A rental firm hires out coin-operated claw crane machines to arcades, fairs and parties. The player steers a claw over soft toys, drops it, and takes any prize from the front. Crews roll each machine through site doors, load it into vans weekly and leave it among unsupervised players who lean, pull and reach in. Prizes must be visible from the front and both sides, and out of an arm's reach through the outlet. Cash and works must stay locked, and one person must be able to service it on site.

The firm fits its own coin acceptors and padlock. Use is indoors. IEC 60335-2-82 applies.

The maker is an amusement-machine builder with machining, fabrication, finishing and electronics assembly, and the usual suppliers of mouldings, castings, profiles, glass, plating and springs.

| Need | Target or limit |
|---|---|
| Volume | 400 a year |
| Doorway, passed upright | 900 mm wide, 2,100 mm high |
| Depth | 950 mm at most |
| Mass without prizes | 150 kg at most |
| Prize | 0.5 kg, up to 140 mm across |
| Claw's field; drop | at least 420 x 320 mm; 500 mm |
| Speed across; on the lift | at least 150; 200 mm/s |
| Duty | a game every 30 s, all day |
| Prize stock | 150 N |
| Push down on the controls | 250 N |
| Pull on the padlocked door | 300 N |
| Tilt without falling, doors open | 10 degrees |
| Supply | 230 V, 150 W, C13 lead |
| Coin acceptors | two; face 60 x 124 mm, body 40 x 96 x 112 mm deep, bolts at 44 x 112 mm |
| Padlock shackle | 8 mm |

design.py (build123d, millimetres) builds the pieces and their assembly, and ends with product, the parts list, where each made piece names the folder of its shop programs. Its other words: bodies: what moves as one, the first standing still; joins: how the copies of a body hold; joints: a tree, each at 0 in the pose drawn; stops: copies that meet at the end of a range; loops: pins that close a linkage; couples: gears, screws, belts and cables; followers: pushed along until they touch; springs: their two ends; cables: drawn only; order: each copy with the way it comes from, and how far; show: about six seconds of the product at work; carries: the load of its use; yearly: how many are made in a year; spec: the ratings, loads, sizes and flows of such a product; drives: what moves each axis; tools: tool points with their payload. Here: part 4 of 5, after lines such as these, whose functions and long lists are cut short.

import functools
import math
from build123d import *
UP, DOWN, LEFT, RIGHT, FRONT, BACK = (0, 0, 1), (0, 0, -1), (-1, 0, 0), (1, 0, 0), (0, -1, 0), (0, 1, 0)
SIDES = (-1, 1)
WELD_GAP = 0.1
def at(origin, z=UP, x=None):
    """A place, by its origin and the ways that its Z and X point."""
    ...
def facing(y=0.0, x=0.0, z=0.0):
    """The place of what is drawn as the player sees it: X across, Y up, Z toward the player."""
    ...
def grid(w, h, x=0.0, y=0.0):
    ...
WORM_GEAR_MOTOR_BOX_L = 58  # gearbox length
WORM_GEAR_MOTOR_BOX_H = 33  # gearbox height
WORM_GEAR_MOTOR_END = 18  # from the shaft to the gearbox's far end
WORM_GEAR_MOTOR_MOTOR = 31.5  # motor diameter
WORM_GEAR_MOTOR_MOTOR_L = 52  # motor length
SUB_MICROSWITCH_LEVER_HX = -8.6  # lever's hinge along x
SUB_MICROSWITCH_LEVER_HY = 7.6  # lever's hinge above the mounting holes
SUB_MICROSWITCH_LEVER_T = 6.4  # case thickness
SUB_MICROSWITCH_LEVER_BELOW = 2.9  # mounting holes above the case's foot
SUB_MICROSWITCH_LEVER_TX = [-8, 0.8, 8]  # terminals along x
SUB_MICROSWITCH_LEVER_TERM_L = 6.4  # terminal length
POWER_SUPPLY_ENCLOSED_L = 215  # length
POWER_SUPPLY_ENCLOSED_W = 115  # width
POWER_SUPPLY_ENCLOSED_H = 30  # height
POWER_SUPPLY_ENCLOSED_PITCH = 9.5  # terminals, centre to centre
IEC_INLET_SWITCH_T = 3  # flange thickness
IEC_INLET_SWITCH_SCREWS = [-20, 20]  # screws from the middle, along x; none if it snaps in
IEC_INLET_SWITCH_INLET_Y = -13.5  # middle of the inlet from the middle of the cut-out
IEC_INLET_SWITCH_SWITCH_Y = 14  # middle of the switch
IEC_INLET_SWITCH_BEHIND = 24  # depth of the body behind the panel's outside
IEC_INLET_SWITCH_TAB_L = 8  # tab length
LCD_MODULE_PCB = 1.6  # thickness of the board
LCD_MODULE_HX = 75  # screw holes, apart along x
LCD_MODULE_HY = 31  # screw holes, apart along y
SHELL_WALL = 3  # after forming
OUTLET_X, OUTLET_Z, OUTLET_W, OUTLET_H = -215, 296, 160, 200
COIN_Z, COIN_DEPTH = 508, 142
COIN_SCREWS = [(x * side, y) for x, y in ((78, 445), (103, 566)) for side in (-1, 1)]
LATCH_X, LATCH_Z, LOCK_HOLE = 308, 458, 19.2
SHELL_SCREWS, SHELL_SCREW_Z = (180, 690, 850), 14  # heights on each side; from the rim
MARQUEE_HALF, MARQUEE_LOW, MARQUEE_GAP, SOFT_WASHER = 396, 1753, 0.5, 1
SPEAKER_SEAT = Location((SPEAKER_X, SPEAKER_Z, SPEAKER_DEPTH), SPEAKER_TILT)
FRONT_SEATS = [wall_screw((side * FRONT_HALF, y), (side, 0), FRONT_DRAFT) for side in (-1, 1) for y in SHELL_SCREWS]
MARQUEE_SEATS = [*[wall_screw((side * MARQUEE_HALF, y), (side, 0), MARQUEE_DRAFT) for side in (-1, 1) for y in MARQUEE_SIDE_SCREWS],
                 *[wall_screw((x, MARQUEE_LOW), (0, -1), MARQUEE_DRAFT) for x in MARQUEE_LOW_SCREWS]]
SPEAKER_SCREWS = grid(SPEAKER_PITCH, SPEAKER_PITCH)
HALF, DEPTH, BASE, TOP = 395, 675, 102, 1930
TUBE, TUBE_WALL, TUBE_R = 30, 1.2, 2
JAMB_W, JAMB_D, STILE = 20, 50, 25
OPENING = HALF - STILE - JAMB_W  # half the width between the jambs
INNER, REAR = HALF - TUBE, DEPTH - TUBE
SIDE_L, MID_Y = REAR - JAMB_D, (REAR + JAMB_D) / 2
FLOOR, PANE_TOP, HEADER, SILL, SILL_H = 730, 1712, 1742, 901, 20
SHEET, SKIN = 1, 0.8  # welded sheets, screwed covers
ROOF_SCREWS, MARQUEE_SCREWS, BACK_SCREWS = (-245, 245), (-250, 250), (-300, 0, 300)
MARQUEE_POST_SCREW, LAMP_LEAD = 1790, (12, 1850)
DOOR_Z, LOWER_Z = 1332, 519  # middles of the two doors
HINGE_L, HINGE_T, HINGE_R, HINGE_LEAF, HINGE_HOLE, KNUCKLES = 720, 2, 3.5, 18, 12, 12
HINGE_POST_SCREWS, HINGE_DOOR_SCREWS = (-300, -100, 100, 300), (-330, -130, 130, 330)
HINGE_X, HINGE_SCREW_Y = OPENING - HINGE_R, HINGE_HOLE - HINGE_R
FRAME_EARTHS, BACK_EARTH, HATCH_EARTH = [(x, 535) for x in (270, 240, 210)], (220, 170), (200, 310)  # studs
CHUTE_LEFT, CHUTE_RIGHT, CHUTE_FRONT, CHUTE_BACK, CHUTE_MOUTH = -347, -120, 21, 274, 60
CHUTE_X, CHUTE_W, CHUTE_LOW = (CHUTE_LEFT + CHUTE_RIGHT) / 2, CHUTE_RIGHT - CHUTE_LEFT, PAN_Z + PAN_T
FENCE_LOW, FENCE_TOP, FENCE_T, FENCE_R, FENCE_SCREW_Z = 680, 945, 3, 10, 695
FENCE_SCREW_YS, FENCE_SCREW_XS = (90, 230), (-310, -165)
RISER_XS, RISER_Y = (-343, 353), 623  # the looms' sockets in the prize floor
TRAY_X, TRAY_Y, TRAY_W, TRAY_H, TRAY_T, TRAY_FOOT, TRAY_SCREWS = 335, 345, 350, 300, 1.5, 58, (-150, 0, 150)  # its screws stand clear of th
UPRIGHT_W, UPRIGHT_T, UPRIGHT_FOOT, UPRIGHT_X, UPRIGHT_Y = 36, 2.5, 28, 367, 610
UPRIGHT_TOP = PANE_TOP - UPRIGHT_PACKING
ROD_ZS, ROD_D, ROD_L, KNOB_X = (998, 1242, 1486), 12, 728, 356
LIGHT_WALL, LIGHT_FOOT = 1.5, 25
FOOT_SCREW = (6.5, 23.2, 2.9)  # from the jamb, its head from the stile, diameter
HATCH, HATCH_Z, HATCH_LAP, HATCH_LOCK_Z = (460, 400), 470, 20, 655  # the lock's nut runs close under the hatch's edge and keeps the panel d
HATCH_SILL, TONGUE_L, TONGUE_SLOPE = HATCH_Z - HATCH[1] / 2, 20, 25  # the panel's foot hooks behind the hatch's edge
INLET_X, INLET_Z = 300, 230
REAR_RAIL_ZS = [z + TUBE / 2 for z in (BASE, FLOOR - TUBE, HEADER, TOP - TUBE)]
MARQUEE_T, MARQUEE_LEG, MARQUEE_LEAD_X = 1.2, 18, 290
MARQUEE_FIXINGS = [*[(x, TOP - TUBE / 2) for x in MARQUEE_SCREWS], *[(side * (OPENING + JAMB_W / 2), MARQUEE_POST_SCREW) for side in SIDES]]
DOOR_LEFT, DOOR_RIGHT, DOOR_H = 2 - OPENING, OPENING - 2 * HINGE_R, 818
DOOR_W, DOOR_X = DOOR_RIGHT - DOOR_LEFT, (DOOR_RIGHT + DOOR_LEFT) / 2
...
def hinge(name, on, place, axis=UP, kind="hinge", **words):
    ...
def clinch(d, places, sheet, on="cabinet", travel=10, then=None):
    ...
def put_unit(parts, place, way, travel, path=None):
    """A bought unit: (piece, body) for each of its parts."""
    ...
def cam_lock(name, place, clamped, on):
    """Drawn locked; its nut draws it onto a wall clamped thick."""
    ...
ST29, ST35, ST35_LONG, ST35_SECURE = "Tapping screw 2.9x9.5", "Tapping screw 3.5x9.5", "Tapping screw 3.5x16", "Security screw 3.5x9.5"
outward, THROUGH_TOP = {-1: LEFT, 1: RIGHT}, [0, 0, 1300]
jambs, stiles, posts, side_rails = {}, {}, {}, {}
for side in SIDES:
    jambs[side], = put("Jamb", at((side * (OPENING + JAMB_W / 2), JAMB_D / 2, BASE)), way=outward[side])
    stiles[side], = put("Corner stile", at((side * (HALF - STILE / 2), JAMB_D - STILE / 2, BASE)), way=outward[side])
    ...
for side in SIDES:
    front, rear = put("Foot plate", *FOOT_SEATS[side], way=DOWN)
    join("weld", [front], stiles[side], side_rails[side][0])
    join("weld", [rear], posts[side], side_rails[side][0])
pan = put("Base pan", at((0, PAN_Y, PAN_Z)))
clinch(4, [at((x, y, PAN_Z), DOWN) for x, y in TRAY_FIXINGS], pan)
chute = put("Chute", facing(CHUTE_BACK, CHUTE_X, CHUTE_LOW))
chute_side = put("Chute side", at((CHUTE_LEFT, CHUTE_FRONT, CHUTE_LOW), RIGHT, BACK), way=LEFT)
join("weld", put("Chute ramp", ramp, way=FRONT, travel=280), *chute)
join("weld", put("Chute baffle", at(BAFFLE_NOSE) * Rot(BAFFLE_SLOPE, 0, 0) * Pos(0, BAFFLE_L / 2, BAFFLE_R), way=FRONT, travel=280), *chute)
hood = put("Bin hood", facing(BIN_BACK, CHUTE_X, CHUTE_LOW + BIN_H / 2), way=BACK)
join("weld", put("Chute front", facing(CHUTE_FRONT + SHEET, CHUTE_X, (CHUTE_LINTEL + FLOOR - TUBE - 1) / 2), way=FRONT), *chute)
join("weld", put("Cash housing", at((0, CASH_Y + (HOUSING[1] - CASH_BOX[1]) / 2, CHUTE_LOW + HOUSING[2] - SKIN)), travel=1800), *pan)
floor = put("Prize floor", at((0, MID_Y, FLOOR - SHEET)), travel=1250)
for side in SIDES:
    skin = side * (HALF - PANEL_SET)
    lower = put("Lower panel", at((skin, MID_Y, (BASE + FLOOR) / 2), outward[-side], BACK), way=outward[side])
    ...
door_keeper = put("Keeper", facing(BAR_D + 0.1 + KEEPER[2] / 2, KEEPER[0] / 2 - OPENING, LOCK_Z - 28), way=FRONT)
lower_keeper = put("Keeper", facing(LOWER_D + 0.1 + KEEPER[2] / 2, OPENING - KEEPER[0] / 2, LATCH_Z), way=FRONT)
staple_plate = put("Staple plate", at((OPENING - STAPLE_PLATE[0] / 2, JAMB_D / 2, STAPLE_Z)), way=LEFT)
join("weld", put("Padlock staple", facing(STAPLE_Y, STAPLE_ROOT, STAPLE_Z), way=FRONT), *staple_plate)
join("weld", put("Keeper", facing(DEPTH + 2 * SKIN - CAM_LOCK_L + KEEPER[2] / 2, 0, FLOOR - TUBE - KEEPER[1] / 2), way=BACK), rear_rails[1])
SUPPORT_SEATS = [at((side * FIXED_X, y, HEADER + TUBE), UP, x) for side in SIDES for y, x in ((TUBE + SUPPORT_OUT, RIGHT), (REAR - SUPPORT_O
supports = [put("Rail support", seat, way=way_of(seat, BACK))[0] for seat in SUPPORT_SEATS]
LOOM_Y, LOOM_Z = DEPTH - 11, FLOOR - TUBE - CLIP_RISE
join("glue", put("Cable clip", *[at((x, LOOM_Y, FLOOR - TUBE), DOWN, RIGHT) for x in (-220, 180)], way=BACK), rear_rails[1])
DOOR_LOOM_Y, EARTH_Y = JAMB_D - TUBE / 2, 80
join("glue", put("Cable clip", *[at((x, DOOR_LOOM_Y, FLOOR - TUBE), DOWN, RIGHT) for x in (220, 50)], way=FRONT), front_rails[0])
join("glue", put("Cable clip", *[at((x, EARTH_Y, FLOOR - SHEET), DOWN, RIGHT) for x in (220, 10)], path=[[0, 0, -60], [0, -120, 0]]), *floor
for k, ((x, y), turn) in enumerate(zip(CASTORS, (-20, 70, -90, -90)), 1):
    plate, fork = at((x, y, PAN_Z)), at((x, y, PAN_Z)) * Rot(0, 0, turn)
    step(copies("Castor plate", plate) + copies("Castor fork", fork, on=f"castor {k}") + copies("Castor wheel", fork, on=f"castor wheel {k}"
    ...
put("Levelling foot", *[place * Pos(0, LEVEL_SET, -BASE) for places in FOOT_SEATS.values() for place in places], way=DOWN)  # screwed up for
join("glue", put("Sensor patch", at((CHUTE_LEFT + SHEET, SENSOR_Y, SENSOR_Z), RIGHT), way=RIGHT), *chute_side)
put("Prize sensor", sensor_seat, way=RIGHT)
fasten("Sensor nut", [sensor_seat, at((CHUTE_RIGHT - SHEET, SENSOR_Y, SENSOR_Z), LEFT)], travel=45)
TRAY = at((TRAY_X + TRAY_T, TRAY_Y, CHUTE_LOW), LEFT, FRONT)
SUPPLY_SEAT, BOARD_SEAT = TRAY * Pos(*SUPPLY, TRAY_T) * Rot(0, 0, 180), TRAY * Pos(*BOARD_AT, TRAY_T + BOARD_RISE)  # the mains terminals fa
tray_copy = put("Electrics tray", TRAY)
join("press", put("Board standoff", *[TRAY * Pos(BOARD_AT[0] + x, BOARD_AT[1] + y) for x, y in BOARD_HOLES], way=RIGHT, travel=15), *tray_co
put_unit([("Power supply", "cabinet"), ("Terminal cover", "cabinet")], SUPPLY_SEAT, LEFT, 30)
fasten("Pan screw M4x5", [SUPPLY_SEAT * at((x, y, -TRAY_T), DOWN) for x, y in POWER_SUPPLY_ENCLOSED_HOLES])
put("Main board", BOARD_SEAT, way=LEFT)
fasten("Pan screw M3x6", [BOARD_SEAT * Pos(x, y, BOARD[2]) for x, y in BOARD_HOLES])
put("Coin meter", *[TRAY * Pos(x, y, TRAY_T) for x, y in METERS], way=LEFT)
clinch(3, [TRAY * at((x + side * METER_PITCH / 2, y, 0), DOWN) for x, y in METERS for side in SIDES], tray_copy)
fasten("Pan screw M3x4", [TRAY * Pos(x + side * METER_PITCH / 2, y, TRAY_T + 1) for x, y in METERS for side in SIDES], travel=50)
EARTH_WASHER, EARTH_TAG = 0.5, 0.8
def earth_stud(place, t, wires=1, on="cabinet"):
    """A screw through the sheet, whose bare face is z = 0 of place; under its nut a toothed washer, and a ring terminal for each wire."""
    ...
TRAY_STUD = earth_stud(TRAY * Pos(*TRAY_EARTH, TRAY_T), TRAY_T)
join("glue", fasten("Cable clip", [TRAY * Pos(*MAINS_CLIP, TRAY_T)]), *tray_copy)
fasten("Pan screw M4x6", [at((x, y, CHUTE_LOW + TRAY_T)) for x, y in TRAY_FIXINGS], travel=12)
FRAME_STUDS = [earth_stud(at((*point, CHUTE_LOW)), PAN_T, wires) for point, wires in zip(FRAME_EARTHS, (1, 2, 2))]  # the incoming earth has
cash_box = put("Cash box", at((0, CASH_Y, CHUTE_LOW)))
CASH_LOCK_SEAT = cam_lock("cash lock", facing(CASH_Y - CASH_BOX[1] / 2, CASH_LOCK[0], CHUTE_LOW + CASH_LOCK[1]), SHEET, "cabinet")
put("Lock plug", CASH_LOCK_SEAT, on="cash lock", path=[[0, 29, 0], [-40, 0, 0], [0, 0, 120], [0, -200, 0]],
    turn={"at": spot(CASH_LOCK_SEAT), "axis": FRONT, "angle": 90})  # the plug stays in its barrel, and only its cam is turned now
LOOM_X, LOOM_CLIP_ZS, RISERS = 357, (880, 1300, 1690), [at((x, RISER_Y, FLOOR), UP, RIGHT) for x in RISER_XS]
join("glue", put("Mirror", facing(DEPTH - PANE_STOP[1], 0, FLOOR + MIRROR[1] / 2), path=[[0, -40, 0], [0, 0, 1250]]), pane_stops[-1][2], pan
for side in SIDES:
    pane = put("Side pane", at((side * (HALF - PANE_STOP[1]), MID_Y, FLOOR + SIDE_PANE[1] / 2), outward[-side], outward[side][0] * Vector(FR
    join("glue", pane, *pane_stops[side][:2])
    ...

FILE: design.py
for side in SIDES:
    join("snap", put(("Floor socket", "Lamp socket")[side > 0], RISERS[side > 0], path=[[0, 0, 15], [-side * 70, 0, 0], THROUGH_TOP]), *floor)
    start_group(f"upright {outward[side][0] + 1}")
    upright = put("Rod upright", facing(UPRIGHT_Y + UPRIGHT_T, side * UPRIGHT_X, FLOOR))
    clinch(5, [at((side * KNOB_X, UPRIGHT_Y + UPRIGHT_T, z), BACK) for z in ROD_ZS], upright)
    join("glue", put("Cable clip", *[at((side * LOOM_X, UPRIGHT_Y + UPRIGHT_T, z), BACK, UP) for z in LOOM_CLIP_ZS], way=BACK), *upright)
    end_group(path=[[-side * 100, 0, 0], THROUGH_TOP])
    fixing = (side * (HALF - TUBE / 2), MID_Y + ROOF_SCREWS[1])
    for z in range(UPRIGHT_TOP, PANE_TOP):
        put("Large washer M4", at((*fixing, z)), path=[[-side * 100, 0, 0], THROUGH_TOP])
    fasten(ST35, [at((*fixing, z), way) for z, way in ((FLOOR + UPRIGHT_T, UP), (UPRIGHT_TOP - UPRIGHT_T, DOWN))], travel=15, then=[[-side * 100, 0, 0], THROUGH_TOP])
put("Fence", facing(CHUTE_BACK - SHEET, CHUTE_X, FENCE_LOW), travel=1250)
fasten(ST35, [*[at((CHUTE_RIGHT - SHEET - FENCE_T, y, FENCE_SCREW_Z), LEFT) for y in FENCE_SCREW_YS], *[at((x, CHUTE_BACK - SHEET - FENCE_T, FENCE_SCREW_Z), FRONT) for x in FENCE_SCREW_XS]])

# Toys on the display rods
ROD_Y = UPRIGHT_Y - ROD_D / 2
TOYS = {"White kitten": (-292, 40, 10, 30), "Yellow toy": (-176, 42, 12, 44), "Yellow tiger": (-8, 42, 17, 50), "Green toy": (112, 42, 16, 38), "White bear": (248, 42, 20, 52)}  # x, head, ear, arm; larger heads would reach into the claw's field
toys = [put(name, at((sizes[0], ROD_Y, ROD_ZS[1])), way=FRONT, travel=720)[0] for name, sizes in TOYS.items()]
rods = put("Display rod", *[at((0, ROD_Y, z), RIGHT, BACK) for z in ROD_ZS], path=[[0, 0, -8], [0, -200, 0], [0, 0, 1000]])
join("rests", toys, rods[1])
for side in SIDES:
    fasten("Rod knob", [facing(UPRIGHT_Y - ROD_D, side * KNOB_X, z) for z in ROD_ZS], travel=150, then=[[-side * 60, 0, 0], THROUGH_TOP])

# Gantry. Its screws and the claw's, and the castors' bolts, are set with medium threadlocker unless they have a lock nut; it is no join here
home = lambda u, v, z: (HOME_X + u, HOME_Y + v, z)
BRIDGE_ENDS = (-OVERRUN, BRIDGE_TRAVEL - OVERRUN)
CAM_SEATS = [at((-FIXED_X, HOME_Y + end + v + way * (ROLLER.X + CAM_FLAT - RUN_ON), FIXED_Z), (0, -way, 0), DOWN) for end, v, way in zip(BRIDGE_ENDS, BRIDGE_SWITCH_VS, SIDES)]
bridge_buffers = []
for rail, y, way in ((front_rails[1], TUBE, BACK), (rear_rails[2], REAR, FRONT)):
    bridge_buffers.append(put("Buffer", *[at((side * (END_X + END_T / 2), y, HEADER + TUBE / 2), -Vector(way)) for side in SIDES], path=[[20 * v for v in way], [0, 0, 300]]))
    join("glue", bridge_buffers[-1], rail)
for side, front, back in zip(SIDES, SUPPORT_SEATS[::2], SUPPORT_SEATS[1::2]):
    rail_seat = at((side * FIXED_X, TUBE + SUPPORT_OUT, FIXED_Z), BACK)
    if side < 0:
        start_group("left rail")
        put("Fixed rail", rail_seat)
        switch_cams = [put("Switch cam", seat, way=way_of(seat, DOWN))[0] for seat in CAM_SEATS]
        fasten("Set screw M4x5", [seat * at((RAIL_D / 2 + 5, 0, CAM_FLAT / 2), RIGHT) for seat in CAM_SEATS], travel=10)
        end_group(travel=150)
    else:
        put("Fixed rail", rail_seat, travel=150)
    fasten("Socket screw M6x12", [seat * at((0, -SUPPORT_T, FIXED_Z - HEADER - TUBE), FRONT) for seat in (front, back)])
GEARMOTORS = {}


def gearmotor(name, place, t, on, kind="Gearmotor"):
    """A worm gear motor, screwed to a plate t thick; its shaft is the body name."""
    parts = [(f"{kind} gearbox", on), (f"{kind} can", on), (f"{kind} tags", on), (f"{kind} shaft", name)]
    GEARMOTORS[name] = put_unit(parts, place, way_of(place, DOWN), 60), place
    fasten("Pan screw M4x8", [place * Pos(x, y, t) for x, y in GEARBOX_SCREWS], on)


def on_flat(place, body):
    """A set screw holds a hub on its shaft's flat, which faces X of place."""
    fasten("Set screw M4x10", [place * at((HUB_R, 0, SET_Z), RIGHT)], body, 10)


def drive_wheel(place, body):
    start_group(f"drive wheel {len(PLACES.get('Tyre', [])) + 1}")
    put("Drive wheel", place, on=body)
    tyre, = put("Tyre", place * Pos(0, 0, GROOVE_Z), on=body, way=way_of(place), travel=15)
    end_group(way_of(place), 40)
    on_flat(place, body)
    return tyre


def idler(name, place, t, on, slide, rail):
    """A wheel on a stub axle; place lies on the outer face of a plate t thick."""
    fasten("Stub axle", [place], on)
    fasten("Large washer M4", [place * at((0, 0, -t), DOWN)], on, 12)
    fasten("Pan screw M4x10", [place * at((0, 0, -t - 1), DOWN)], on, 12)
    wheel, = put("Idler wheel", place * Pos(0, 0, WHEEL_GAP), on=name, way=way_of(place), travel=30)
    put("E-clip 6", place * Pos(0, 0, CLIP_Z), on=on, way=way_of(place, LEFT), travel=25)
    hinge(name, on, place * Pos(0, 0, WHEEL_OUT))
    COUPLES.append({"follows": name, "drive": slide, "between": [wheel, rail], "friction": True})


SWITCHES = {}


def switch(name, origin, normal, toward, on, pressed_by, turned_over=False, roller=False, pressed=0):
    """A lever microswitch on a plate, with its lever facing toward; one with a roller stands off on a block."""
    plate, kind = at(origin, normal, Vector(toward).cross(Vector(normal))), "Roller switch" if roller else "Switch"
    seat = plate * Pos(0, 0, SWITCH_BLOCK[2] * roller)
    place = SWITCHES[name] = seat * Pos(0, 0, SUB_MICROSWITCH_LEVER_T) * Rot(0, 180, 0) if turned_over else seat
    pivot = Pos(SUB_MICROSWITCH_LEVER_HX, SUB_MICROSWITCH_LEVER_HY, SUB_MICROSWITCH_LEVER_T / 2)
    behind = [plate * at((x, 0, -PLATE_T), DOWN) for x in SWITCH_HOLES]
    if roller:
        put("Switch block", plate, on=on, way=normal, travel=20)
        fasten("Pan screw M2x8", behind, on, 10)
    lever, = copies(f"{kind} lever", place * pivot * Rot(0, 0, -pressed) * pivot.inverse(), on=name)
    step([*copies(f"{kind} case", place, on=on), lever, *copies(f"{kind} terminals", place, on=on)], normal, 20)
    fasten("Pan screw M2x12", [seat * Pos(x, 0, SUB_MICROSWITCH_LEVER_T) for x in SWITCH_HOLES], on, 14)
    if not roller:
        fasten("Nut M2", behind, on, 8)
    hinge(name, on, place * pivot, DOWN, range=[-pressed, round(SWITCH_SWING - pressed, 1)])
    FOLLOWERS.append({"joint": name, "between": [lever, pressed_by], "toward": -1})


inside = lambda u, z, v=0: at(home(u, WINCH_V + v, z), BACK, RIGHT)  # on the winch plate's inner face
start_group("gantry")
start_group("carriage")
put("Winch plate", facing(HOME_Y + WINCH_V, HOME_X), on="carriage")
gearmotor("winch", inside(*DRUM, -PLATE_T), PLATE_T, "carriage")
put("Drum", inside(*DRUM, DRUM_GAP), on="winch", way=BACK, travel=40)
on_flat(inside(*DRUM, DRUM_GAP), "winch")
stop_screws = fasten("Socket screw M3x4", [inside(*point) for point in LEVER_STOPS], "carriage")
slack_lever, = put("Slack lever", facing(HOME_Y + WINCH_V + LEVER_PLAY + LEVER_T, HOME_X + SLACK_PIVOT[0], SLACK_PIVOT[1]), on="slack lever", way=BACK)
top_lever, = put("Top lever", at(home(0, 0, TOP_FOOT)), on="top lever", way=BACK)
fasten("Lever sleeve", [inside(*SLACK_PIVOT), inside(*TOP_PIVOT)], "carriage")
fasten("Pan screw M3x8", [inside(*pivot, LEVER_SLEEVE[1]) for pivot in (SLACK_PIVOT, TOP_PIVOT)], "carriage")
switch("slack switch", home(SLACK_SWITCH[0], WINCH_V, SLACK_SWITCH[1]), BACK, RIGHT, "carriage", slack_lever)
switch("top switch", home(TOP_SWITCH[0], WINCH_V, TOP_SWITCH[1]), BACK, DOWN, "carriage", top_lever, turned_over=True)
for name, seat, on in (("guide pulley", inside(*GUIDE), "carriage"), ("slack pulley", inside(SLACK_PIVOT[0], SLACK_PULLEY, LEVER_PLAY + LEVER_T), "slack lever")):
    put("Pulley", seat * Pos(0, 0, LEVER_PLAY), on=name, way=BACK)
    fasten("Pulley sleeve", [seat], on)
    fasten("Socket screw M3x25", [seat * Pos(0, 0, PULLEY_SLEEVE[1])], on)
    hinge(name, on, seat * Pos(0, 0, PULLEY_GROOVE))
for point, v, on in ((GUIDE_KEEPER, 0, "carriage"), ((SLACK_PIVOT[0], SLACK_PULLEY + KEEPER_R), LEVER_PLAY + LEVER_T, "slack lever")):
    fasten("Nut M3", [inside(*point, v)], on, 5, [[0, 0, 120]] if v else [[0, 0, 40], [0, 60, 0]])
    fasten("Socket screw M3x25", [inside(*point, v + 22.2)], on)
SPRING_V = 9
for u, v, on in ((SPRING_POST_U, 0, "carriage"), (SLACK_PIVOT[0], LEVER_PLAY + LEVER_T, "slack lever")):
    fasten("Nut M3", [inside(u, SLACK_POST, v)], on)
    fasten("Socket screw M3x12" if v else "Socket screw M3x16", [inside(u, SLACK_POST, 12.4)], on)
SPRING_ENDS = [home(u, WINCH_V + SPRING_V, SLACK_POST) for u in (SPRING_POST_U + 1.5, SLACK_PIVOT[0] - 1.5)]
put("Slack spring", at(SPRING_ENDS[0], RIGHT), on="carriage", travel=70)
put("Pillar", *[inside(*point) for point in PILLARS], on="carriage", way=BACK)
fasten("Pan screw M4x8", [at(home(u, WINCH_V - PLATE_T, z), FRONT) for u, z in PILLARS], "carriage")
for k, side in enumerate(SIDES, 1):
    idler(f"carriage idler {k}", at(home(side * TROLLEY_U, WINCH_V - PLATE_T, TROLLEY_Z), FRONT), PLATE_T, "carriage", "carriage", "Cross rail-1")
start_group("drive plate")
drive_plate, = put("Drive plate", facing(HOME_Y + REAR_V + PLATE_T, HOME_X), on="carriage")
X_MOTOR = at(home(TROLLEY_U, REAR_V, TROLLEY_Z), BACK, DOWN)
gearmotor("carriage drive", X_MOTOR, PLATE_T, "carriage")
x_tyre = drive_wheel(X_MOTOR * Pos(0, 0, PLATE_T + WHEEL_GAP), "carriage drive")

idler("carriage idler 3", at(home(-TROLLEY_U, REAR_V + PLATE_T, TROLLEY_Z), BACK), PLATE_T, "carriage", "carriage", "Cross rail-2")
switch("left switch", home(LEFT_SWITCH[0], REAR_V, LEFT_SWITCH[1]), FRONT, UP, "carriage", "Switch dog-1", turned_over=True, roller=True, pressed=ROLLER_PRESS)
CARRIAGE_PLUG = at(home(CARRIAGE_SOCKET[0], REAR_V + PLATE_T, CARRIAGE_SOCKET[1]), BACK, RIGHT)
join("snap", fasten("Panel socket", [CARRIAGE_PLUG], "carriage"), drive_plate)
end_group(BACK, 80)
fasten("Pan screw M4x8", [at(home(u, REAR_V + PLATE_T, z), BACK) for u, z in PILLARS], "carriage")
start_group("cover")
carriage_cover = put("Carriage cover", at(home(0, 0, COVER_Z)), on="carriage")
CLAW_PLUG = at(home(*LEAD_HOLE, COVER_Z), DOWN, BACK)
join("snap", fasten("Claw socket", [CLAW_PLUG], "carriage"), *carriage_cover)
end_group(DOWN, 110)
fasten("Pan screw M3x4", [at(home(u, v, COVER_Z), DOWN) for u, v in COVER_SCREWS], "carriage")
end_group()
put("Cross rail", *[at((-END_X, HOME_Y + v, CROSS_Z), RIGHT) for v in RAIL_VS], on="bridge", way=RIGHT, travel=170)
start_group("motor end")
motor_plate, = put("Motor end plate", at((-END_X - END_T, HOME_Y, 0), RIGHT, BACK), on="bridge")
CATCHES = {side: at((side * (END_X + END_T), HOME_Y + CATCH_V, CATCH_Z), outward[side]) for side in SIDES}
clinch(5, [CATCHES[-1]], [motor_plate], "bridge")
Y_MOTOR = at((-END_X, HOME_Y + DRIVE_V, AXLE_Z), LEFT, BACK)
gearmotor("bridge drive", Y_MOTOR, END_T, "bridge", "Bridge motor")
y_tyre = drive_wheel(Y_MOTOR * Pos(0, 0, END_T + WHEEL_GAP), "bridge drive")
idler("bridge idler 1", at((-END_X - END_T, HOME_Y + IDLER_V, AXLE_Z), LEFT), END_T, "bridge", "bridge", "Fixed rail-1")
for name, v, cam, at_home in zip(("front switch", "rear switch"), BRIDGE_SWITCH_VS, switch_cams, (True, False)):
    switch(name, (-END_X - END_T, HOME_Y + v, BRIDGE_SWITCH_Z), LEFT, DOWN, "bridge", cam, turned_over=at_home, roller=True, pressed=ROLLER_PRESS * at_home)
fasten("Switch dog", [at((-END_X, HOME_Y + DOG[0], DOG[1]), RIGHT)], "bridge")
fasten("Pan screw M4x8", [at((-END_X - END_T, HOME_Y + DOG[0], DOG[1]), LEFT)], "bridge")


def carriage_buffer(side, plate):
    buffer, = put("Buffer", at((side * END_X, HOME_Y + REAR_V + PLATE_T / 2, BUFFER_Z), outward[side]), on="bridge", way=outward[-side])
    join("glue", [buffer], plate)
    return buffer


left_buffer = carriage_buffer(-1, motor_plate)
BRIDGE_PLUG = at((-END_X - END_T, HOME_Y + BRIDGE_SOCKET[0], BRIDGE_SOCKET[1]), LEFT, BACK)
join("snap", fasten("Panel socket", [BRIDGE_PLUG], "bridge"), motor_plate)
BRIDGE_CLIP = at((-END_X, HOME_Y + LOOP_V, 1740), RIGHT, UP)
join("glue", fasten("Cable clip", [BRIDGE_CLIP], "bridge"), motor_plate)
coupling = at((-END_X + COUPLING_AT, HOME_Y + DRIVE_V, AXLE_Z), RIGHT, BACK)
put("Coupling", coupling, on="bridge drive", way=RIGHT)
put("Cross shaft", at((CROSS_SHAFT_X, HOME_Y + DRIVE_V, AXLE_Z), BACK, RIGHT), on="bridge drive", way=RIGHT)
fasten("Set screw M4x5", [coupling * at((COUPLING_D / 2, 0, z), RIGHT) for z in (COUPLING_SET, COUPLING_L - COUPLING_SET)], "bridge drive", 10)
end_group(UP, 200)
start_group("far end")
far_plate, = put("Far end plate", at((END_X, HOME_Y, 0), RIGHT, BACK), on="bridge")
clinch(5, [CATCHES[1]], [far_plate], "bridge")
FAR_SEAT = at((END_X + END_T, HOME_Y + DRIVE_V, AXLE_Z), RIGHT, BACK)
join("press", fasten("Shaft bush", [FAR_SEAT], "bridge"), far_plate)
idler("bridge idler 2", at((END_X + END_T, HOME_Y + IDLER_V, AXLE_Z), RIGHT), END_T, "bridge", "bridge", "Fixed rail-2")
right_buffer = carriage_buffer(1, far_plate)
end_group(RIGHT, 60)
fasten("Socket screw M6x12", [at((side * (END_X + END_T), HOME_Y + v, CROSS_Z), outward[side]) for side in SIDES for v in RAIL_VS], "bridge")
drive_wheel(FAR_SEAT * Pos(0, 0, WHEEL_GAP), "bridge drive")
end_group(path=[[0, 0, 8], [0, 40, 0], [0, 0, 400]])
fasten("Socket screw M5x25", [at((side * END_X, HOME_Y + CATCH_V, CATCH_Z), outward[-side]) for side in SIDES], "bridge")  # they keep the wheels on the rails

# Claw
CLAW = at(home(0, 0, CLAW_Z))
start_group("claw")
can, = put("Claw can", CLAW, on="hoist")
collar, = put("Claw collar", CLAW * Pos(0, 0, BAND[1]), on="hoist")
fasten("Set screw M3x5", [CLAW * radial(60, COLLAR_R, COLLAR_Z)], "hoist")
rest, = put("Plunger rest", CLAW * Pos(0, 0, CAN_FLOOR), on="hoist", travel=90)
join("press", [rest], can)
plunger, = put("Plunger", CLAW * Pos(0, 0, CAN_FLOOR + REST_H), on="grip", travel=140)
coil, = put("Claw coil", CLAW * Pos(0, 0, CAN_FLOOR), on="hoist", travel=90)
start_group("pole")
pole, = put("Pole piece", CLAW * Pos(0, 0, CAN_FLOOR + COIL_H), on="hoist")
shim, = put("Pole shim", CLAW * Pos(0, 0, CAN_FLOOR + COIL_H - POLE_STUB), on="hoist", way=DOWN, travel=10)
join("press", [shim], pole)
end_group()
join("press", put("Lead bush", CLAW * Pos(-LEAD_R, 0, CAN_FLOOR + COIL_H), on="hoist", travel=15), pole)
cap, = put("Claw cap", CLAW * Pos(0, 0, CAN_H), on="hoist")
fasten("Pan screw M3x6", [CLAW * radial(turn, CAN_R, CAP_SCREW_Z) for turn in PRONG_TURNS], "hoist")
join("press", fasten("Lead outlet", [CLAW * radial(180, CAN_R + 1 - LEAD_OUTLET[2], CAP_SCREW_Z)], "hoist", 15), can)
put("Claw spring", CLAW * Pos(0, 0, HUB_Z + STAR_T / 2), on="hoist", way=DOWN)
hub, = put("Claw hub", CLAW * Pos(0, 0, HUB_Z - STAR_T / 2), on="grip", way=DOWN)
fasten("Socket screw M5x12", [CLAW * at((0, 0, HUB_Z - STAR_T / 2), DOWN)], "grip")
LINK_GRIP = PRONG_T + FORK_PLAY + 2 * LINK_T
for k, turn in enumerate(PRONG_TURNS, 1):
    arm = CLAW * Rot(0, 0, turn)
    start_group(f"prong {k} with its tip")
    prong = put("Prong", arm * facing(PRONG_T / 2), on=f"prong {k}")
    flat = arm * facing() * SPOON_SEAT * Rot(90, 0, 0)
    join("weld", put("Prong tip", flat, on=f"prong {k}", way=way_of(flat), travel=15), *prong)
    end_group(way_of(arm, RIGHT))
    join("stake", fasten("Hub rivet", [arm * facing(-FORK_W / 2, HUB_PIN, HUB_Z)], "grip", 12), hub)
    slant = (ELBOW[0] - COLLAR_PIN, 0, ELBOW[1] - COLLAR_Z)
    links = [put("Claw link", arm * at((COLLAR_PIN, side * (PRONG_T + FORK_PLAY) / 2, COLLAR_Z), (0, side, 0), slant), on=f"link {k}", way=way_of(arm, RIGHT))[0] for side in SIDES]
    join("stake", fasten("Link rivet", [arm * facing(-LINK_GRIP / 2, x, z) for x, z in ((COLLAR_PIN, COLLAR_Z), ELBOW)], f"link {k}", 12), *links)
    hinge(f"link {k}", "hoist", arm * Pos(COLLAR_PIN, 0, COLLAR_Z), BACK, range=[-8, 1])
    hinge(f"prong {k}", "grip", arm * Pos(HUB_PIN, 0, HUB_Z), BACK, range=[-1, 40])
    LOOPS.append({"between": [f"link {k}", f"prong {k}"], "at": spot(arm, (ELBOW[0], 0, ELBOW[1])), "axis": way_of(arm, BACK)})
end_group(path=[[0, 0, -30], [60, 0, 0], [0, -300, 0]])

STRIP, STRIP_L, CORNER_STRIP_L, MARQUEE_STRIP_ZS = (10, 2), 500, 1700, (1820, 1940)


def piano_hinge(place, door):
    start_group(f"{door} hinge")
    leaves = put_unit([("Hinge post leaf", "cabinet"), ("Hinge door leaf", door)], place, UP, 30)
    nuts = [place * at((HINGE_R - HINGE_T, HINGE_HOLE, z), LEFT) for z in HINGE_POST_SCREWS]
    clinch(4, nuts, leaves[:1], travel=0.95, then=[[15 * v for v in way_of(place, BACK)]])  # pressed while the hinge lies open
    end_group(way_of(place, RIGHT), 30)
    fasten(ST29, [place * at((HINGE_T - HINGE_R, HINGE_HOLE, z), RIGHT) for z in HINGE_DOOR_SCREWS], door)


def hang(place):
    fasten("Pan screw M4x6", [place * at((HINGE_R + TUBE_WALL, HINGE_HOLE, z), RIGHT) for z in HINGE_POST_SCREWS], travel=50)


# Glass door
DOOR_HINGE = at((HINGE_X, -HINGE_R, DOOR_Z), UP, RIGHT)
corner = lambda x, z, turn: facing(0, DOOR_X + x * DOOR_W / 2, DOOR_Z + z * DOOR_H / 2) * Rot(0, 0, turn)
start_group("glass door")
door_foot = put("Door foot", corner(0, -1, 0), on="glass door")
low_cleats = [put("Corner cleat", corner(side, -1, 45 + 45 * side), on="glass door", way=outward[side])[0] for side in SIDES]
door_stiles = put("Lock stile", corner(-1, 0, -90), on="glass door") + put("Hinge stile", corner(1, 0, 90), on="glass door")
door_pane = put("Door pane", facing(GROOVE_LIP + DOOR_PANE, DOOR_X, DOOR_Z), on="glass door", travel=820)
start_group("door head")
door_head = put("Door head", corner(0, 1, 180), on="glass door")
high_cleats = [put("Corner cleat", corner(side, 1, 225 - 45 * side), on="glass door", way=outward[side])[0] for side in SIDES]
end_group()
for stile, low, high in zip(door_stiles, low_cleats, high_cleats):
    join("glue", [low], stile, *door_foot)
    join("glue", [high], stile, *door_head)
join("glue", door_pane, *door_stiles, *door_foot, *door_head)
pull = facing(0, PULL_X, DOOR_Z - DOOR_H / 2 + PULL_Z)
put("Door pull", pull, on="glass door", way=FRONT)
fasten(ST29, [pull * Pos(x, 0, PULL_T) for x in PULL_SCREWS], "glass door")
DOOR_LOCK = cam_lock("door lock", at((DOOR_LEFT + LOCK_SET, 0, LOCK_Z), FRONT, DOWN), BAR_D, "glass door")
piano_hinge(DOOR_HINGE, "glass door")
end_group(FRONT)
hang(DOOR_HINGE)
put("Lock plug", DOOR_LOCK, on="door lock", path=[[0, 40, 0], [300, 0, 0], [0, 220, 0], THROUGH_TOP])  # the plug stays in its barrel, and only the cam is screwed on now
hinge("glass door", "cabinet", DOOR_HINGE, range=[0, 180], after={"door lock": 90}, holds_by="hand")  # until its hinge lies flat
STOPS.append({"joint": "glass door", "at": 0, "between": [door_stiles[0], *door_keeper]})

# Lower door
LOWER_HINGE = at((-HINGE_X, -HINGE_R, LOWER_Z), DOWN, LEFT)
SHELF, ON_DECK = DECK * Pos(0, 0, -DECK_T - SHELF_T), lambda point, z=0: DECK * Pos(*point, z)
start_group("lower door")
door = put("Lower door", facing(LOWER_T), on="lower door")
join("weld", put("Shell bracket", *[at((side * BRACKET_X, 0, z), FRONT, outward[side]) for side in SIDES for z in SHELL_SCREWS], on="lower door", way=FRONT), *door)  # spot welds
join("weld", put("Console shelf", SHELF, on="lower door", way=FRONT), *door)
join("weld", put("Coin chute", at((0, LOWER_T, COIN_SILL)) * Rot(-COIN_SLOPE, 0, 0), on="lower door", path=[[0, 0, 90], [0, -170, 0]]), *door)
join("weld", put("Door brace", at((LOWER_T + WELD_GAP - DOOR_RIGHT, LOWER_T + BRACE[1] / 2, BRACE_Z), RIGHT, UP), on="lower door", way=BACK), *door)
join("glue", put("Cable clip", at((-170, LOWER_T, DOOR_SOCKET_AT[1]), BACK, RIGHT), on="lower door", way=BACK), *door)
put("Backdrop", facing(LOWER_T + BACKDROP_T), on="lower door", way=BACK)
fasten(ST29, [at((x, LOWER_T + BACKDROP_T, z), BACK) for x, z in BACKDROP_SCREWS], "lower door")
earth_stud(at((EARTH_STUD[0], LOWER_T, EARTH_STUD[1]), BACK, RIGHT), LOWER_T, on="lower door")
DOOR_PLUG = facing(0, *DOOR_SOCKET_AT)
join("snap", fasten("Door socket", [DOOR_PLUG], "lower door"), *door)
FLAP_AXIS = facing(LOWER_T + FLAP_HINGE[3], OUTLET_X, FLAP_PIN)
flap_leaves = put_unit([("Flap door leaf", "lower door"), ("Flap leaf", "flap")], FLAP_AXIS, BACK, 30)
fasten(ST29, [at((OUTLET_X + x, LOWER_T + FLAP_HINGE[2], FLAP_PIN + 12), BACK) for x in FLAP_SCREWS], "lower door")
flap = put("Prize flap", facing(LOWER_T + FLAP_HINGE[2] + FLAP[2], FLAP_X, FLAP_PIN - 5 - FLAP[1] / 2), on="flap", way=BACK)
join("glue", flap, flap_leaves[1])
hinge("flap", "lower door", FLAP_AXIS, RIGHT, range=[0, FLAP_OPEN], holds_by="hand")
STOPS += [{"joint": "flap", "at": 0, "between": [flap_leaves[1], *door]}, {"joint": "flap", "at": FLAP_OPEN, "between": [*flap, "Chute baffle-1"]}]
DOOR_STRIPS = [facing(0, x, 420) * Rot(0, 0, 90) for x in (-310, -114, 114, 238)]
join("glue", put("LED strip", *DOOR_STRIPS, on="lower door", way=FRONT), *door)
SCREEN_SEAT = ON_DECK(SCREEN, -DECK_T - SHELF_T - 0.3)
start_group("display")
put_unit([(f"Display {part}", "lower door") for part in ("board", "bezel", "screen", "chips")], SCREEN_SEAT, UP, 30)
fasten("Nylon washer M2", [SCREEN_SEAT * Pos(x, y) for x, y in grid(LCD_MODULE_HX, LCD_MODULE_HY)], "lower door")
end_group(way_of(DECK, DOWN), 30)
fasten("Pan screw M2x4", [SCREEN_SEAT * at((x, y, -LCD_MODULE_PCB), DOWN) for x, y in grid(LCD_MODULE_HX, LCD_MODULE_HY)], "lower door")
deck = put("Console deck", DECK * Pos(0, 0, -DECK_T), on="lower door", way=way_of(DECK))
fasten("Button screw M3x8", [ON_DECK(point) for point in DECK_SCREWS], "lower door")
STICK_SEAT = ON_DECK(STICK, -DECK_T - SHELF_T)
put_unit([("Joystick base", "lower door"), ("Joystick lever", "joystick")], STICK_SEAT, way_of(DECK, DOWN), 70)
fasten("Button screw M4x16", [ON_DECK(point) for point in grid(STICK_SCREWS, STICK_SCREWS, *STICK)], "lower door")
fasten("Lock nut M4", [STICK_SEAT * at((x, y, -2), DOWN) for x, y in grid(STICK_SCREWS, STICK_SCREWS)], "lower door", 40)
join("glue", fasten("Joystick washer", [ON_DECK(STICK)], "lower door", 60), *deck)
fasten("Joystick ball", [STICK_SEAT * Pos(0, 0, STICK_TOP)], "joystick")
hinge("joystick", "lower door", STICK_SEAT * Pos(0, 0, STICK_PIVOT), kind="ball", range={"tilt": [-8, 8], "lean": [-8, 8], "turn": [-180, 180]}, holds_by="hand")  # its own spring centres it
put_unit([("Button bezel", "lower door"), ("Button dome", "button")], ON_DECK(BUTTON), way_of(DECK), 70)
fasten("Button nut", [ON_DECK(BUTTON, -DECK_T - SHELF_T) * Rot(180, 0, 0)], "lower door", 60)
hinge("button", "lower door", ON_DECK(BUTTON), DOWN, "slide", range=[0, 3], holds_by="hand")  # its own spring lifts it
SPEAKER = facing() * SPEAKER_SEAT * Pos(0, 0, -SHELL_WALL - 0.8)
start_group("front shell")
put("Front shell", facing(), on="lower door")
start_group("coin plate")
put("Coin plate", facing(-COIN_DEPTH), on="lower door")
ACCEPTORS = [facing(-COIN_DEPTH - COIN_T, side * ACCEPTOR_X, COIN_Z) for side in SIDES]
for place in ACCEPTORS:  # plain heads outside, nuts behind the locked door
    put("Coin acceptor", place, on="lower door", way=FRONT, travel=130)
    fasten("Square-neck bolt M4x12", [place * Pos(x, y, ACCEPTOR_FACE[2]) for x, y in ACCEPTOR_SCREWS], "lower door")
    fasten("Lock nut M4", [place * at((x, y, -COIN_T), DOWN) for x, y in ACCEPTOR_SCREWS], "lower door", 120)
end_group(FRONT, 130)
fasten("Pan screw M3x10", [facing(-COIN_DEPTH - COIN_T, x, z) for x, z in COIN_SCREWS], "lower door")
fasten("Lock nut M3", [at((x, SHELL_WALL - COIN_DEPTH, z), BACK) for x, z in COIN_SCREWS], "lower door")
put("Grille", facing() * SPEAKER_SEAT, on="lower door", way=way_of(SPEAKER))
put_unit([(f"Speaker {part}", "lower door") for part in ("frame", "magnet", "cone", "terminals")], SPEAKER, way_of(SPEAKER, DOWN), 80)
fasten("Pan screw M3x10", [facing() * SPEAKER_SEAT * Pos(x, y, SHEET) for x, y in SPEAKER_SCREWS], "lower door")
fasten("Lock nut M3", [SPEAKER * at((x, y, 0), DOWN) for x, y in SPEAKER_SCREWS], "lower door")
end_group(path=[[0, 0, -6], [0, -170, 0]])
fasten(ST35_SECURE, [facing() * seat for seat in FRONT_SEATS], "lower door")
start_group("latch plate")
latch_plate = put("Latch plate", facing(-SHELL_WALL, LATCH_X, LATCH_Z), on="lower door")
join("weld", put("Latch frame", facing(-SHELL_WALL - LATCH_PLATE[2], LATCH_X, LATCH_Z), on="lower door", way=FRONT), *latch_plate)
end_group(FRONT)
LOWER_LOCK = cam_lock("lower lock", facing(-SHELL_WALL - LATCH_PLATE[2], LATCH_X, LATCH_Z), SHELL_WALL + LATCH_PLATE[2] + LOWER_T, "lower door")
piano_hinge(LOWER_HINGE, "lower door")
end_group(FRONT, 150)
hang(LOWER_HINGE)
put("Lock plug", LOWER_LOCK, on="lower lock", way=BACK, travel=40)  # only its cam, as above
hinge("lower door", "cabinet", LOWER_HINGE, range=[0, 111], after={"lower lock": 90}, holds_by="hand")  # until its shell meets the corner light
STOPS.append({"joint": "lower door", "at": 0, "between": [*door, *lower_keeper]})

# Corner lights
for side in SIDES:
    x, low = side * (HALF - STILE), BASE + LIGHT_FOOT
    seat = lambda z0, z1: at((x, STILE, z1), DOWN, RIGHT) if side > 0 else at((x, STILE, z0), UP, LEFT)
    join("snap", fasten("Thin grommet", [at((side * (OPENING + JAMB_W / 2) + wall * JAMB_W / 2, *LAMP_LEAD), outward[wall]) for wall in SIDES], travel=10), jambs[side])
    put("Light foot", seat(BASE, low), way=FRONT)
    fasten("Countersunk tapping screw 2.9x32", [facing(STILE - FOOT_SCREW[1], x + side * FOOT_SCREW[0], BASE + LIGHT_FOOT / 2)], travel=40)
    start_group(f"corner light {outward[side][0] + 1}")
    cover = put("Light cover", seat(low, TOP))
    join("glue", put("Corner LED strip", facing(STILE - LIGHT_WALL, x + side * 12, low + 10 + CORNER_STRIP_L / 2), way=outward[-side]), *cover)
    end_group(outward[side])
    join("glue", cover, stiles[side])  # acrylic foam tape

# Roof, back and marquee
LAMP_YS, LAMP, INLINE_PLUG = (90, 400), (600, 18, 8), (24, 10, 10)
start_group("roof")
roof = put("Roof", at((0, 0, TOP)))
join("glue", put("Ceiling lamp", *[at((0, y, TOP), DOWN, RIGHT) for y in LAMP_YS], way=DOWN), *roof)
ROOF_PLUG = at((340, LAMP_YS[1] + 50, TOP), DOWN, BACK)
join("glue", fasten("Roof plug", [ROOF_PLUG]), *roof)
end_group()
fasten(ST35_SECURE, [at((side * (HALF - TUBE / 2), MID_Y + y, TOP + SKIN)) for side in SIDES for y in ROOF_SCREWS])
INLET = at((INLET_X, DEPTH + SKIN, INLET_Z), BACK, LEFT)
start_group("back")
put("Back panel", facing(DEPTH + SKIN))
BACK_STUD = earth_stud(at((BACK_EARTH[0], DEPTH, BACK_EARTH[1]), FRONT, RIGHT), SKIN, 2)
start_group("service panel")
put("Service panel", facing(DEPTH + 2 * SKIN))
HATCH_STUD = earth_stud(at((HATCH_EARTH[0], DEPTH + SKIN, HATCH_EARTH[1]), FRONT, RIGHT), SKIN)
HATCH_LOCK = cam_lock("hatch lock", at((0, DEPTH + 2 * SKIN, HATCH_LOCK_Z), BACK, UP), SKIN, "cabinet")
end_group(path=[[0, 0, TONGUE_L + 5], [0, 80, 0]], turn={"at": [0, DEPTH, HATCH_SILL], "axis": LEFT, "angle": TONGUE_SLOPE})
put("Lock plug", HATCH_LOCK, on="hatch lock", way=FRONT, travel=40)  # only its cam, as above
inlet = put_unit([("Mains inlet", "cabinet"), ("Mains rocker", "mains switch")], INLET, BACK, 50)
fasten("Countersunk screw M3x10", [INLET * Pos(x, 0, IEC_INLET_SWITCH_T) for x in IEC_INLET_SWITCH_SCREWS])
fasten("Lock nut M3", [INLET * at((x, 0, -SKIN), DOWN) for x in IEC_INLET_SWITCH_SCREWS])
join("press", put("Inlet boot", INLET, way=FRONT, travel=40), inlet[0])
end_group(path=[[0, 0, -22], [0, 80, 0]])
hinge("mains switch", "cabinet", INLET * Pos(0, IEC_INLET_SWITCH_SWITCH_Y, 2), BACK, range=[0, 18], holds_by=["Mains rocker-1", "Mains inlet-1"])
fasten(ST35_SECURE, [at((x, DEPTH + SKIN, z), BACK) for x in BACK_SCREWS for z in REAR_RAIL_ZS])
start_group("marquee plate")
marquee_plate = put("Marquee plate", facing())
join("snap", fasten("Thin grommet", [facing(-MARQUEE_T, side * MARQUEE_LEAD_X, LAMP_LEAD[1]) for side in SIDES]), *marquee_plate)
end_group(FRONT)
fasten(ST35, [facing(-MARQUEE_T, x, z) for x, z in MARQUEE_FIXINGS])
join("glue", put("LED strip", *[facing(-MARQUEE_T, 0, z) for z in MARQUEE_STRIP_ZS], way=FRONT), *marquee_plate)
put("Marquee", facing(), way=FRONT)
fasten("Rubber washer", [facing() * seat for seat in MARQUEE_SEATS])
fasten(ST35_SECURE, [facing() * seat * Pos(0, 0, SOFT_WASHER) for seat in MARQUEE_SEATS])

# The four axes
CORD_EXIT = home(0, 0, GUIDE[1])
CORD_RATE = math.radians(DRUM_R + CORD_D / 2)  # mm a degree
TOP_TRIP = round(TOP_FOOT - CLAW_Z - CAN_H - CAP_H + (TOP_PIVOT[0] - CAN_R + 1) * math.tan(math.radians(TOP_SWING)) - 0.05, 1)  # until the top lever meets its stop
JOINTS[:0] = [
    {"name": "bridge", "type": "slide", "on": "cabinet", "moves": "bridge", "at": [0, HOME_Y, FIXED_Z], "axis": BACK, "range": list(BRIDGE_ENDS)},
    {"name": "carriage", "type": "slide", "on": "bridge", "moves": "carriage", "at": home(0, sum(RAIL_VS) / 2, CROSS_Z), "axis": RIGHT, "range": [-OVERRUN, CARRIAGE_TRAVEL - OVERRUN]},
    {"name": "hoist", "type": "cord", "on": "carriage", "moves": "hoist", "at": CORD_EXIT, "axis": DOWN, "range": [-TOP_TRIP, DROP]},
    {"name": "grip", "type": "slide", "on": "hoist", "moves": "grip", "at": spot(CLAW), "axis": UP, "range": [0, STROKE]}]
for name, on in (("bridge drive", "bridge"), ("carriage drive", "carriage")):
    hinge(name, on, GEARMOTORS[name][1])
hinge("winch", "carriage", GEARMOTORS["winch"][1], DOWN, range=[round(-TOP_TRIP / CORD_RATE, 1), round(DROP / CORD_RATE, 1)])
JOINTS.insert(4, {"name": "slack lever", "type": "hinge", "on": "carriage", "moves": "slack lever", "at": spot(inside(*SLACK_PIVOT)), "axis": FRONT, "range": [0, SLACK_SWING], "holds_by": "load"})
hinge("top lever", "carriage", inside(*TOP_PIVOT), range=[0, TOP_SWING])
FOLLOWERS.insert(0, {"joint": "top lever", "between": [top_lever, cap], "toward": -1})
COUPLES += [{"follows": "bridge drive", "drive": "bridge", "between": [y_tyre, "Fixed rail-1"], "friction": True},
            {"follows": "carriage drive", "drive": "carriage", "between": [x_tyre, "Cross rail-2"], "friction": True},
            {"follows": "hoist", "drive": "winch", "ratio": CORD_RATE, "drum": "Drum-1"}]
STOPS += [*[{"joint": "bridge", "at": end, "between": [motor_plate, buffers[0]]} for end, buffers in zip(BRIDGE_ENDS, bridge_buffers)],
          {"joint": "carriage", "at": -OVERRUN, "between": [drive_plate, left_buffer]}, {"joint": "carriage", "at": CARRIAGE_TRAVEL - OVERRUN, "between": [drive_plate, right_buffer]},
          {"joint": "grip", "at": 0, "between": [plunger, rest]}, {"joint": "grip", "at": STROKE, "between": [plunger, shim]},
          {"joint": "slack lever", "at": 0, "between": [slack_lever, stop_screws[0]]}, {"joint": "slack lever", "at": SLACK_SWING, "between": [slack_lever, stop_screws[1]]},
          {"joint": "button", "at": 3, "between": ["Button dome-1", "Button bezel-1"]}]

# ---------------------------------------------------------------- cables
CABLES, BEND, CORE_D, LAMP_D = [], 3.2, 1.2, 3.6  # bends in diameters; the lamps' leads have four cores
BLACK, GREY, WHITE, EARTH = "black rubber", "#c9c9cc plastic", "white plastic", "#9ab52c plastic"
CORE_COLOURS = {-1: "black plastic", 1: "red plastic"}
plain = lambda v: [round(c, 3) for c in v]


def run(d, body, *corners):
    """Points along straight lines with rounded corners."""
    corners = [Vector(*corner) for corner in corners]
    ways = [(b - a).normalized() for a, b in zip(corners, corners[1:])]
    points = [(corners[0], ways[0])]
    for corner, before, after in zip(corners[1:], ways, ways[1:]):
        reach = BEND * d * math.tan(math.radians(before.get_angle(after)) / 2)
        points += [(corner - before * reach, before), (corner + after * reach, after)]
    return [[body, plain(point), plain(way)] for point, way in points + [(corners[-1], ways[-1])]]


def cable(d, finish, *runs):
    """Runs (body, corners ...); from one to the next the cable hangs free."""
    CABLES.append({"d": d, "finish": finish, "through": [point for part in runs for point in run(d, *part)]})


def leaving(place, point, way, length):
    """A terminal, and the first corner of the wire that leaves it."""
    return [spot(place, point), spot(place, Vector(*point) + Vector(way) * length)]


def twin(body, start, corners, end):
    """Two cores side by side; start and end give each core's first and last corners."""
    for core in SIDES:
        cable(CORE_D, CORE_COLOURS[core], (body, *start(core), *[[v + core * 0.45 * CORE_D for v in corner] for corner in corners], *end(core)[::-1]))


def pins(socket, column, out=8):
    return lambda core: leaving(socket, ((column - 3) * SOCKET_PITCH, core * SOCKET_PITCH / 2, -SOCKET_IN), DOWN, out)


def tags(motor, out=5):
    end = WORM_GEAR_MOTOR_END - WORM_GEAR_MOTOR_BOX_L - WORM_GEAR_MOTOR_MOTOR_L - 8
    return lambda core: leaving(GEARMOTORS[motor][1], (end, core * 0.33 * WORM_GEAR_MOTOR_MOTOR, -WORM_GEAR_MOTOR_BOX_H / 2), LEFT, out)


def contacts(name, way, out):
    eye = 1 - SUB_MICROSWITCH_LEVER_BELOW - SUB_MICROSWITCH_LEVER_TERM_L
    return lambda core: leaving(SWITCHES[name], (SUB_MICROSWITCH_LEVER_TX[core > 0], eye, SUB_MICROSWITCH_LEVER_T / 2), way, out)


def plug(name, out, along=0.0):
    return leaving(BOARD_SEAT, (BOARD_PLUGS[name][0] + along, BOARD_PLUGS[name][1], BOARD[2]), UP, out)


def terminal(number, out):
    """On the supply: live, neutral, earth, minus three times, plus three times."""
    y = 3 - POWER_SUPPLY_ENCLOSED_W / 2 + (number + 0.5) * POWER_SUPPLY_ENCLOSED_PITCH
    return leaving(SUPPLY_SEAT, (POWER_SUPPLY_ENCLOSED_L / 2 - 6, y, POWER_SUPPLY_ENCLOSED_H - 11.5), RIGHT, out)


def tab(x, y, out):
    return leaving(INLET, (x, y, -IEC_INLET_SWITCH_BEHIND - IEC_INLET_SWITCH_TAB_L), DOWN, out)

def wrap(centre, r, start, end, v0, v1):
    """The cord round a drum or pulley, between two angles as the player sees them."""
    steps = math.ceil(abs(end - start) / 60)
    turns = [(math.radians(start + (end - start) * k / steps), v0 + (v1 - v0) * k / steps) for k in range(steps + 1)]
    way = math.copysign(1, end - start)
    return [["carriage", plain(home(centre[0] + r * math.cos(a), v, centre[1] + r * math.sin(a))), plain((-way * math.sin(a), 0, way * math.cos(a)))] for a, v in turns]


# The cord: from the drum round the slack pulley, over the guide pulley and down to its knot in the cap
OFF_DRUM, OFF_PULLEY, DRUM_TURNS, SLACK_V = 102, 255, 8, LEVER_T + 2 * LEVER_PLAY  # a turn and a half stay on at the full drop
FIRST_TURN = WINCH_V + DRUM_GAP + DRUM_L - DRUM_CHEEK - CORD_D / 2
CABLES.append({"d": CORD_D, "finish": "white fabric", "through": [
    *wrap(DRUM, DRUM_R + CORD_D / 2, OFF_DRUM - 360 * DRUM_TURNS, OFF_DRUM, FIRST_TURN, FIRST_TURN - CORD_D * DRUM_TURNS), *wrap((SLACK_PIVOT[0], SLACK_PULLEY), PULLEY_R, OFF_DRUM, OFF_PULLEY, SLACK_V, SLACK_V),
    *wrap(GUIDE, PULLEY_R, OFF_PULLEY - 180, 0, 0, 0), ["hoist", spot(CLAW, (0, 0, CAN_H + KNOT_Z)), list(DOWN)]]})

# Mains: the inlet's fuse and switch, and the supply; live and neutral are sleeved and clipped
EARTH_Z, SLEEVED_D = FLOOR - SHEET - CLIP_RISE, 3.6
for number, (side, colour) in enumerate(((-1, "brown plastic"), (1, "blue plastic"))):
    cable(2.4, colour, ("cabinet", *tab(7 * side, IEC_INLET_SWITCH_INLET_Y - 2, 12), *tab(4 * side, IEC_INLET_SWITCH_SWITCH_Y - 3.5, 12)[::-1]))
    clipped = [spot(TRAY, (MAINS_CLIP[0] + x, MAINS_CLIP[1] - side * 0.53 * SLEEVED_D, TRAY_T + CLIP_RISE)) for x in (-20, 10)]
    cable(SLEEVED_D, colour, ("cabinet", *tab(4 * side, IEC_INLET_SWITCH_SWITCH_Y + 3.5, 40), *clipped, *terminal(number, 14)[::-1]))


def lug(stud, way, tag=0, out=20):
    """A wire's end on its ring terminal."""
    return leaving(stud, (3.6 * way[0], 3.6 * way[1], EARTH_WASHER + (tag + 0.5) * EARTH_TAG), (0.8 * way[0], 0.8 * way[1], 0.6), out)


# Earth: from the inlet to the frame, and from there a wire each to the supply, tray, door and back panel, which earths the service panel
cable(2.4, EARTH, ("cabinet", *tab(0, IEC_INLET_SWITCH_INLET_Y + 2, 40), *lug(FRAME_STUDS[0], BACK)[::-1]))
cable(2.4, EARTH, ("cabinet", *terminal(2, 45), *lug(FRAME_STUDS[1], BACK)[::-1]))
cable(2.4, EARTH, ("cabinet", *lug(TRAY_STUD, BACK), *lug(FRAME_STUDS[1], FRONT, 1)[::-1]))
cable(2.4, EARTH, ("cabinet", *lug(FRAME_STUDS[2], FRONT), (255, 280, 142), (255, 280, EARTH_Z), (255, EARTH_Y, EARTH_Z), (-20, EARTH_Y, EARTH_Z), (-60, 60, 675), (-95, 18, 675), (-230, 18, 675)),
      ("lower door", (-270, 5, 675), (-300, 5, 675), (-300, 5, 570), (-275, 5, 570), (-275, 4, EARTH_STUD[1]), (EARTH_STUD[0] - 3.6, LOWER_T + EARTH_WASHER + EARTH_TAG / 2, EARTH_STUD[1])))
cable(2.4, EARTH, ("cabinet", *lug(FRAME_STUDS[2], BACK, 1), (235, 620, 145), *lug(BACK_STUD, RIGHT)[::-1]))
cable(2.4, EARTH, ("cabinet", *lug(BACK_STUD, LEFT, 1), (20, 655, 170), (20, 655, 240), (200, 655, 240), *lug(HATCH_STUD, FRONT)[::-1]))
for number, core in ((3, -1), (6, 1)):
    first, last = terminal(number, 20), plug("power", 36, -2.5 * core)
    cable(2.4, CORE_COLOURS[core], ("cabinet", *first, (last[1][0], *first[1][1:]), *last[::-1]))

# The gantry's loom is plugged through the prize floor, climbs behind the left upright and hangs in a loop to the bridge; a second loop feeds the carriage
first, last = plug("gantry", 45), leaving(RISERS[0], (0, 0, -SOCKET_IN), DOWN, FLOOR - SOCKET_IN - LOOM_Z)
cable(8, GREY, ("cabinet", *first, (*first[1][:2], LOOM_Z), (first[1][0], LOOM_Y, LOOM_Z), (-280, LOOM_Y, LOOM_Z), *last[::-1]))
last = leaving(BRIDGE_PLUG, (0, 0, SOCKET_OUT), UP, 27)
cable(8, GREY, ("cabinet", *leaving(RISERS[0], (0, 0, SOCKET_OUT), UP, 30), (-LOOM_X, RISER_Y, 850), (-LOOM_X, RISER_Y, 1770), (-LOOM_X, 565, 1770), (-LOOM_X, 565, 1690), (-LOOM_X, 545, 1610)),
      ("bridge", (last[1][0], last[1][1] + 20, 1610), (*last[1][:2], 1690), *last[::-1]))
first, clip, last = leaving(BRIDGE_PLUG, (6, 0, -SOCKET_IN), DOWN, 26), spot(BRIDGE_CLIP, (0, 0, CLIP_RISE)), leaving(CARRIAGE_PLUG, (0, 0, SOCKET_OUT), UP, LOOP_V - REAR_V - PLATE_T - SOCKET_OUT)
cable(7, GREY, ("bridge", *first, (first[1][0], HOME_Y + 30, first[1][2]), (*clip[:2], first[1][2]), (*clip[:2], 1470)), ("carriage", (*last[1][:2], 1470), *last[::-1]))
twin("bridge", tags("bridge drive"), [(-296, HOME_Y - 44, 1785)], pins(BRIDGE_PLUG, 0, 9))
for name, v, down, column in zip(("front switch", "rear switch"), BRIDGE_SWITCH_VS, (-60, -52), (1, 2)):  # over the plate's top
    twin("bridge", contacts(name, FRONT, 20), [(-304, HOME_Y + v, 1845), (-290, HOME_Y + down, 1845), (-286, HOME_Y + down, 1785)], pins(BRIDGE_PLUG, column, 15 + 2 * column))
twin("carriage", contacts("left switch", FRONT, 8), [home(-40, 4, 1712), home(-27, 4, 1730)], pins(CARRIAGE_PLUG, 0, 14))
twin("carriage", contacts("slack switch", UP, 24), [home(-60, 12, 1680), home(-24, 12, 1725)], pins(CARRIAGE_PLUG, 1, 10))
twin("carriage", tags("winch"), [home(-63, -21, 1681), home(-14, -21, 1681), home(-14, -21, 1742)], pins(CARRIAGE_PLUG, 3, 20))
twin("carriage", contacts("top switch", UP, 24), [home(14, 12, 1640), home(14, 12, 1732)], pins(CARRIAGE_PLUG, 5, 10))
twin("carriage", tags("carriage drive", 8), [home(16, 12, 1818), home(16, 12, 1760)], pins(CARRIAGE_PLUG, 6))

# The claw's lead plugs into the carriage's cover; its tail is tied off behind the can's bush, and its coiled length stretches to 900; the coils are drawn as one cord
COILED_D, COILED_TOP, COILED_LOW, COILED_BACK = 9, COVER_Z - SOCKET_OUT, 1470, -34
cable(COILED_D, BLACK, ("carriage", home(*LEAD_HOLE, COILED_TOP), home(*LEAD_HOLE, COILED_LOW)), ("hoist", home(LEAD_HOLE[0], COILED_BACK, COILED_LOW), home(LEAD_HOLE[0], COILED_BACK, 1550)))
twin("carriage", lambda core: leaving(CLAW_PLUG, (core * SOCKET_PITCH / 2, 0, -SOCKET_IN), DOWN, 12), [home(*LEAD_HOLE, 1680), home(-18, 4, 1705)], pins(CARRIAGE_PLUG, 2, 16))
twin("hoist", lambda core: [spot(CLAW, (r, core * CORE_D / 2, z)) for r, z in ((-LEAD_R, CAN_FLOOR + COIL_H), (-LEAD_R, CAP_SCREW_Z), (-CAN_R - 6, CAP_SCREW_Z))],
     [home(LEAD_HOLE[0], COILED_BACK, 1566)], lambda core: [home(LEAD_HOLE[0], COILED_BACK + core * CORE_D / 2, 1550)])

# The door's loom crosses at the hinge in a loop, and is unplugged at the door; from its socket the leads fan out under the shell
first, last = plug("door", 55), leaving(DOOR_PLUG, (0, 0, -SOCKET_IN), DOWN, 40)
cable(9, GREY, ("cabinet", *first, (*first[1][:2], LOOM_Z), (first[1][0], DOOR_LOOM_Y, LOOM_Z), (10, DOOR_LOOM_Y, LOOM_Z), (-50, 15.5, 650), (-200, 15.5, 650)),
      ("lower door", (-260, 14, 650), (-320, 12, 650), *[(x, LOWER_T + CLIP_RISE, DOOR_SOCKET_AT[1]) for x in (-320, -110)], (70, *last[1][1:]), *last[::-1]))
outlet = lambda column, out, row=0: leaving(DOOR_PLUG, (column * SOCKET_PITCH, row * SOCKET_PITCH / 2, SOCKET_OUT), UP, out)[::-1]
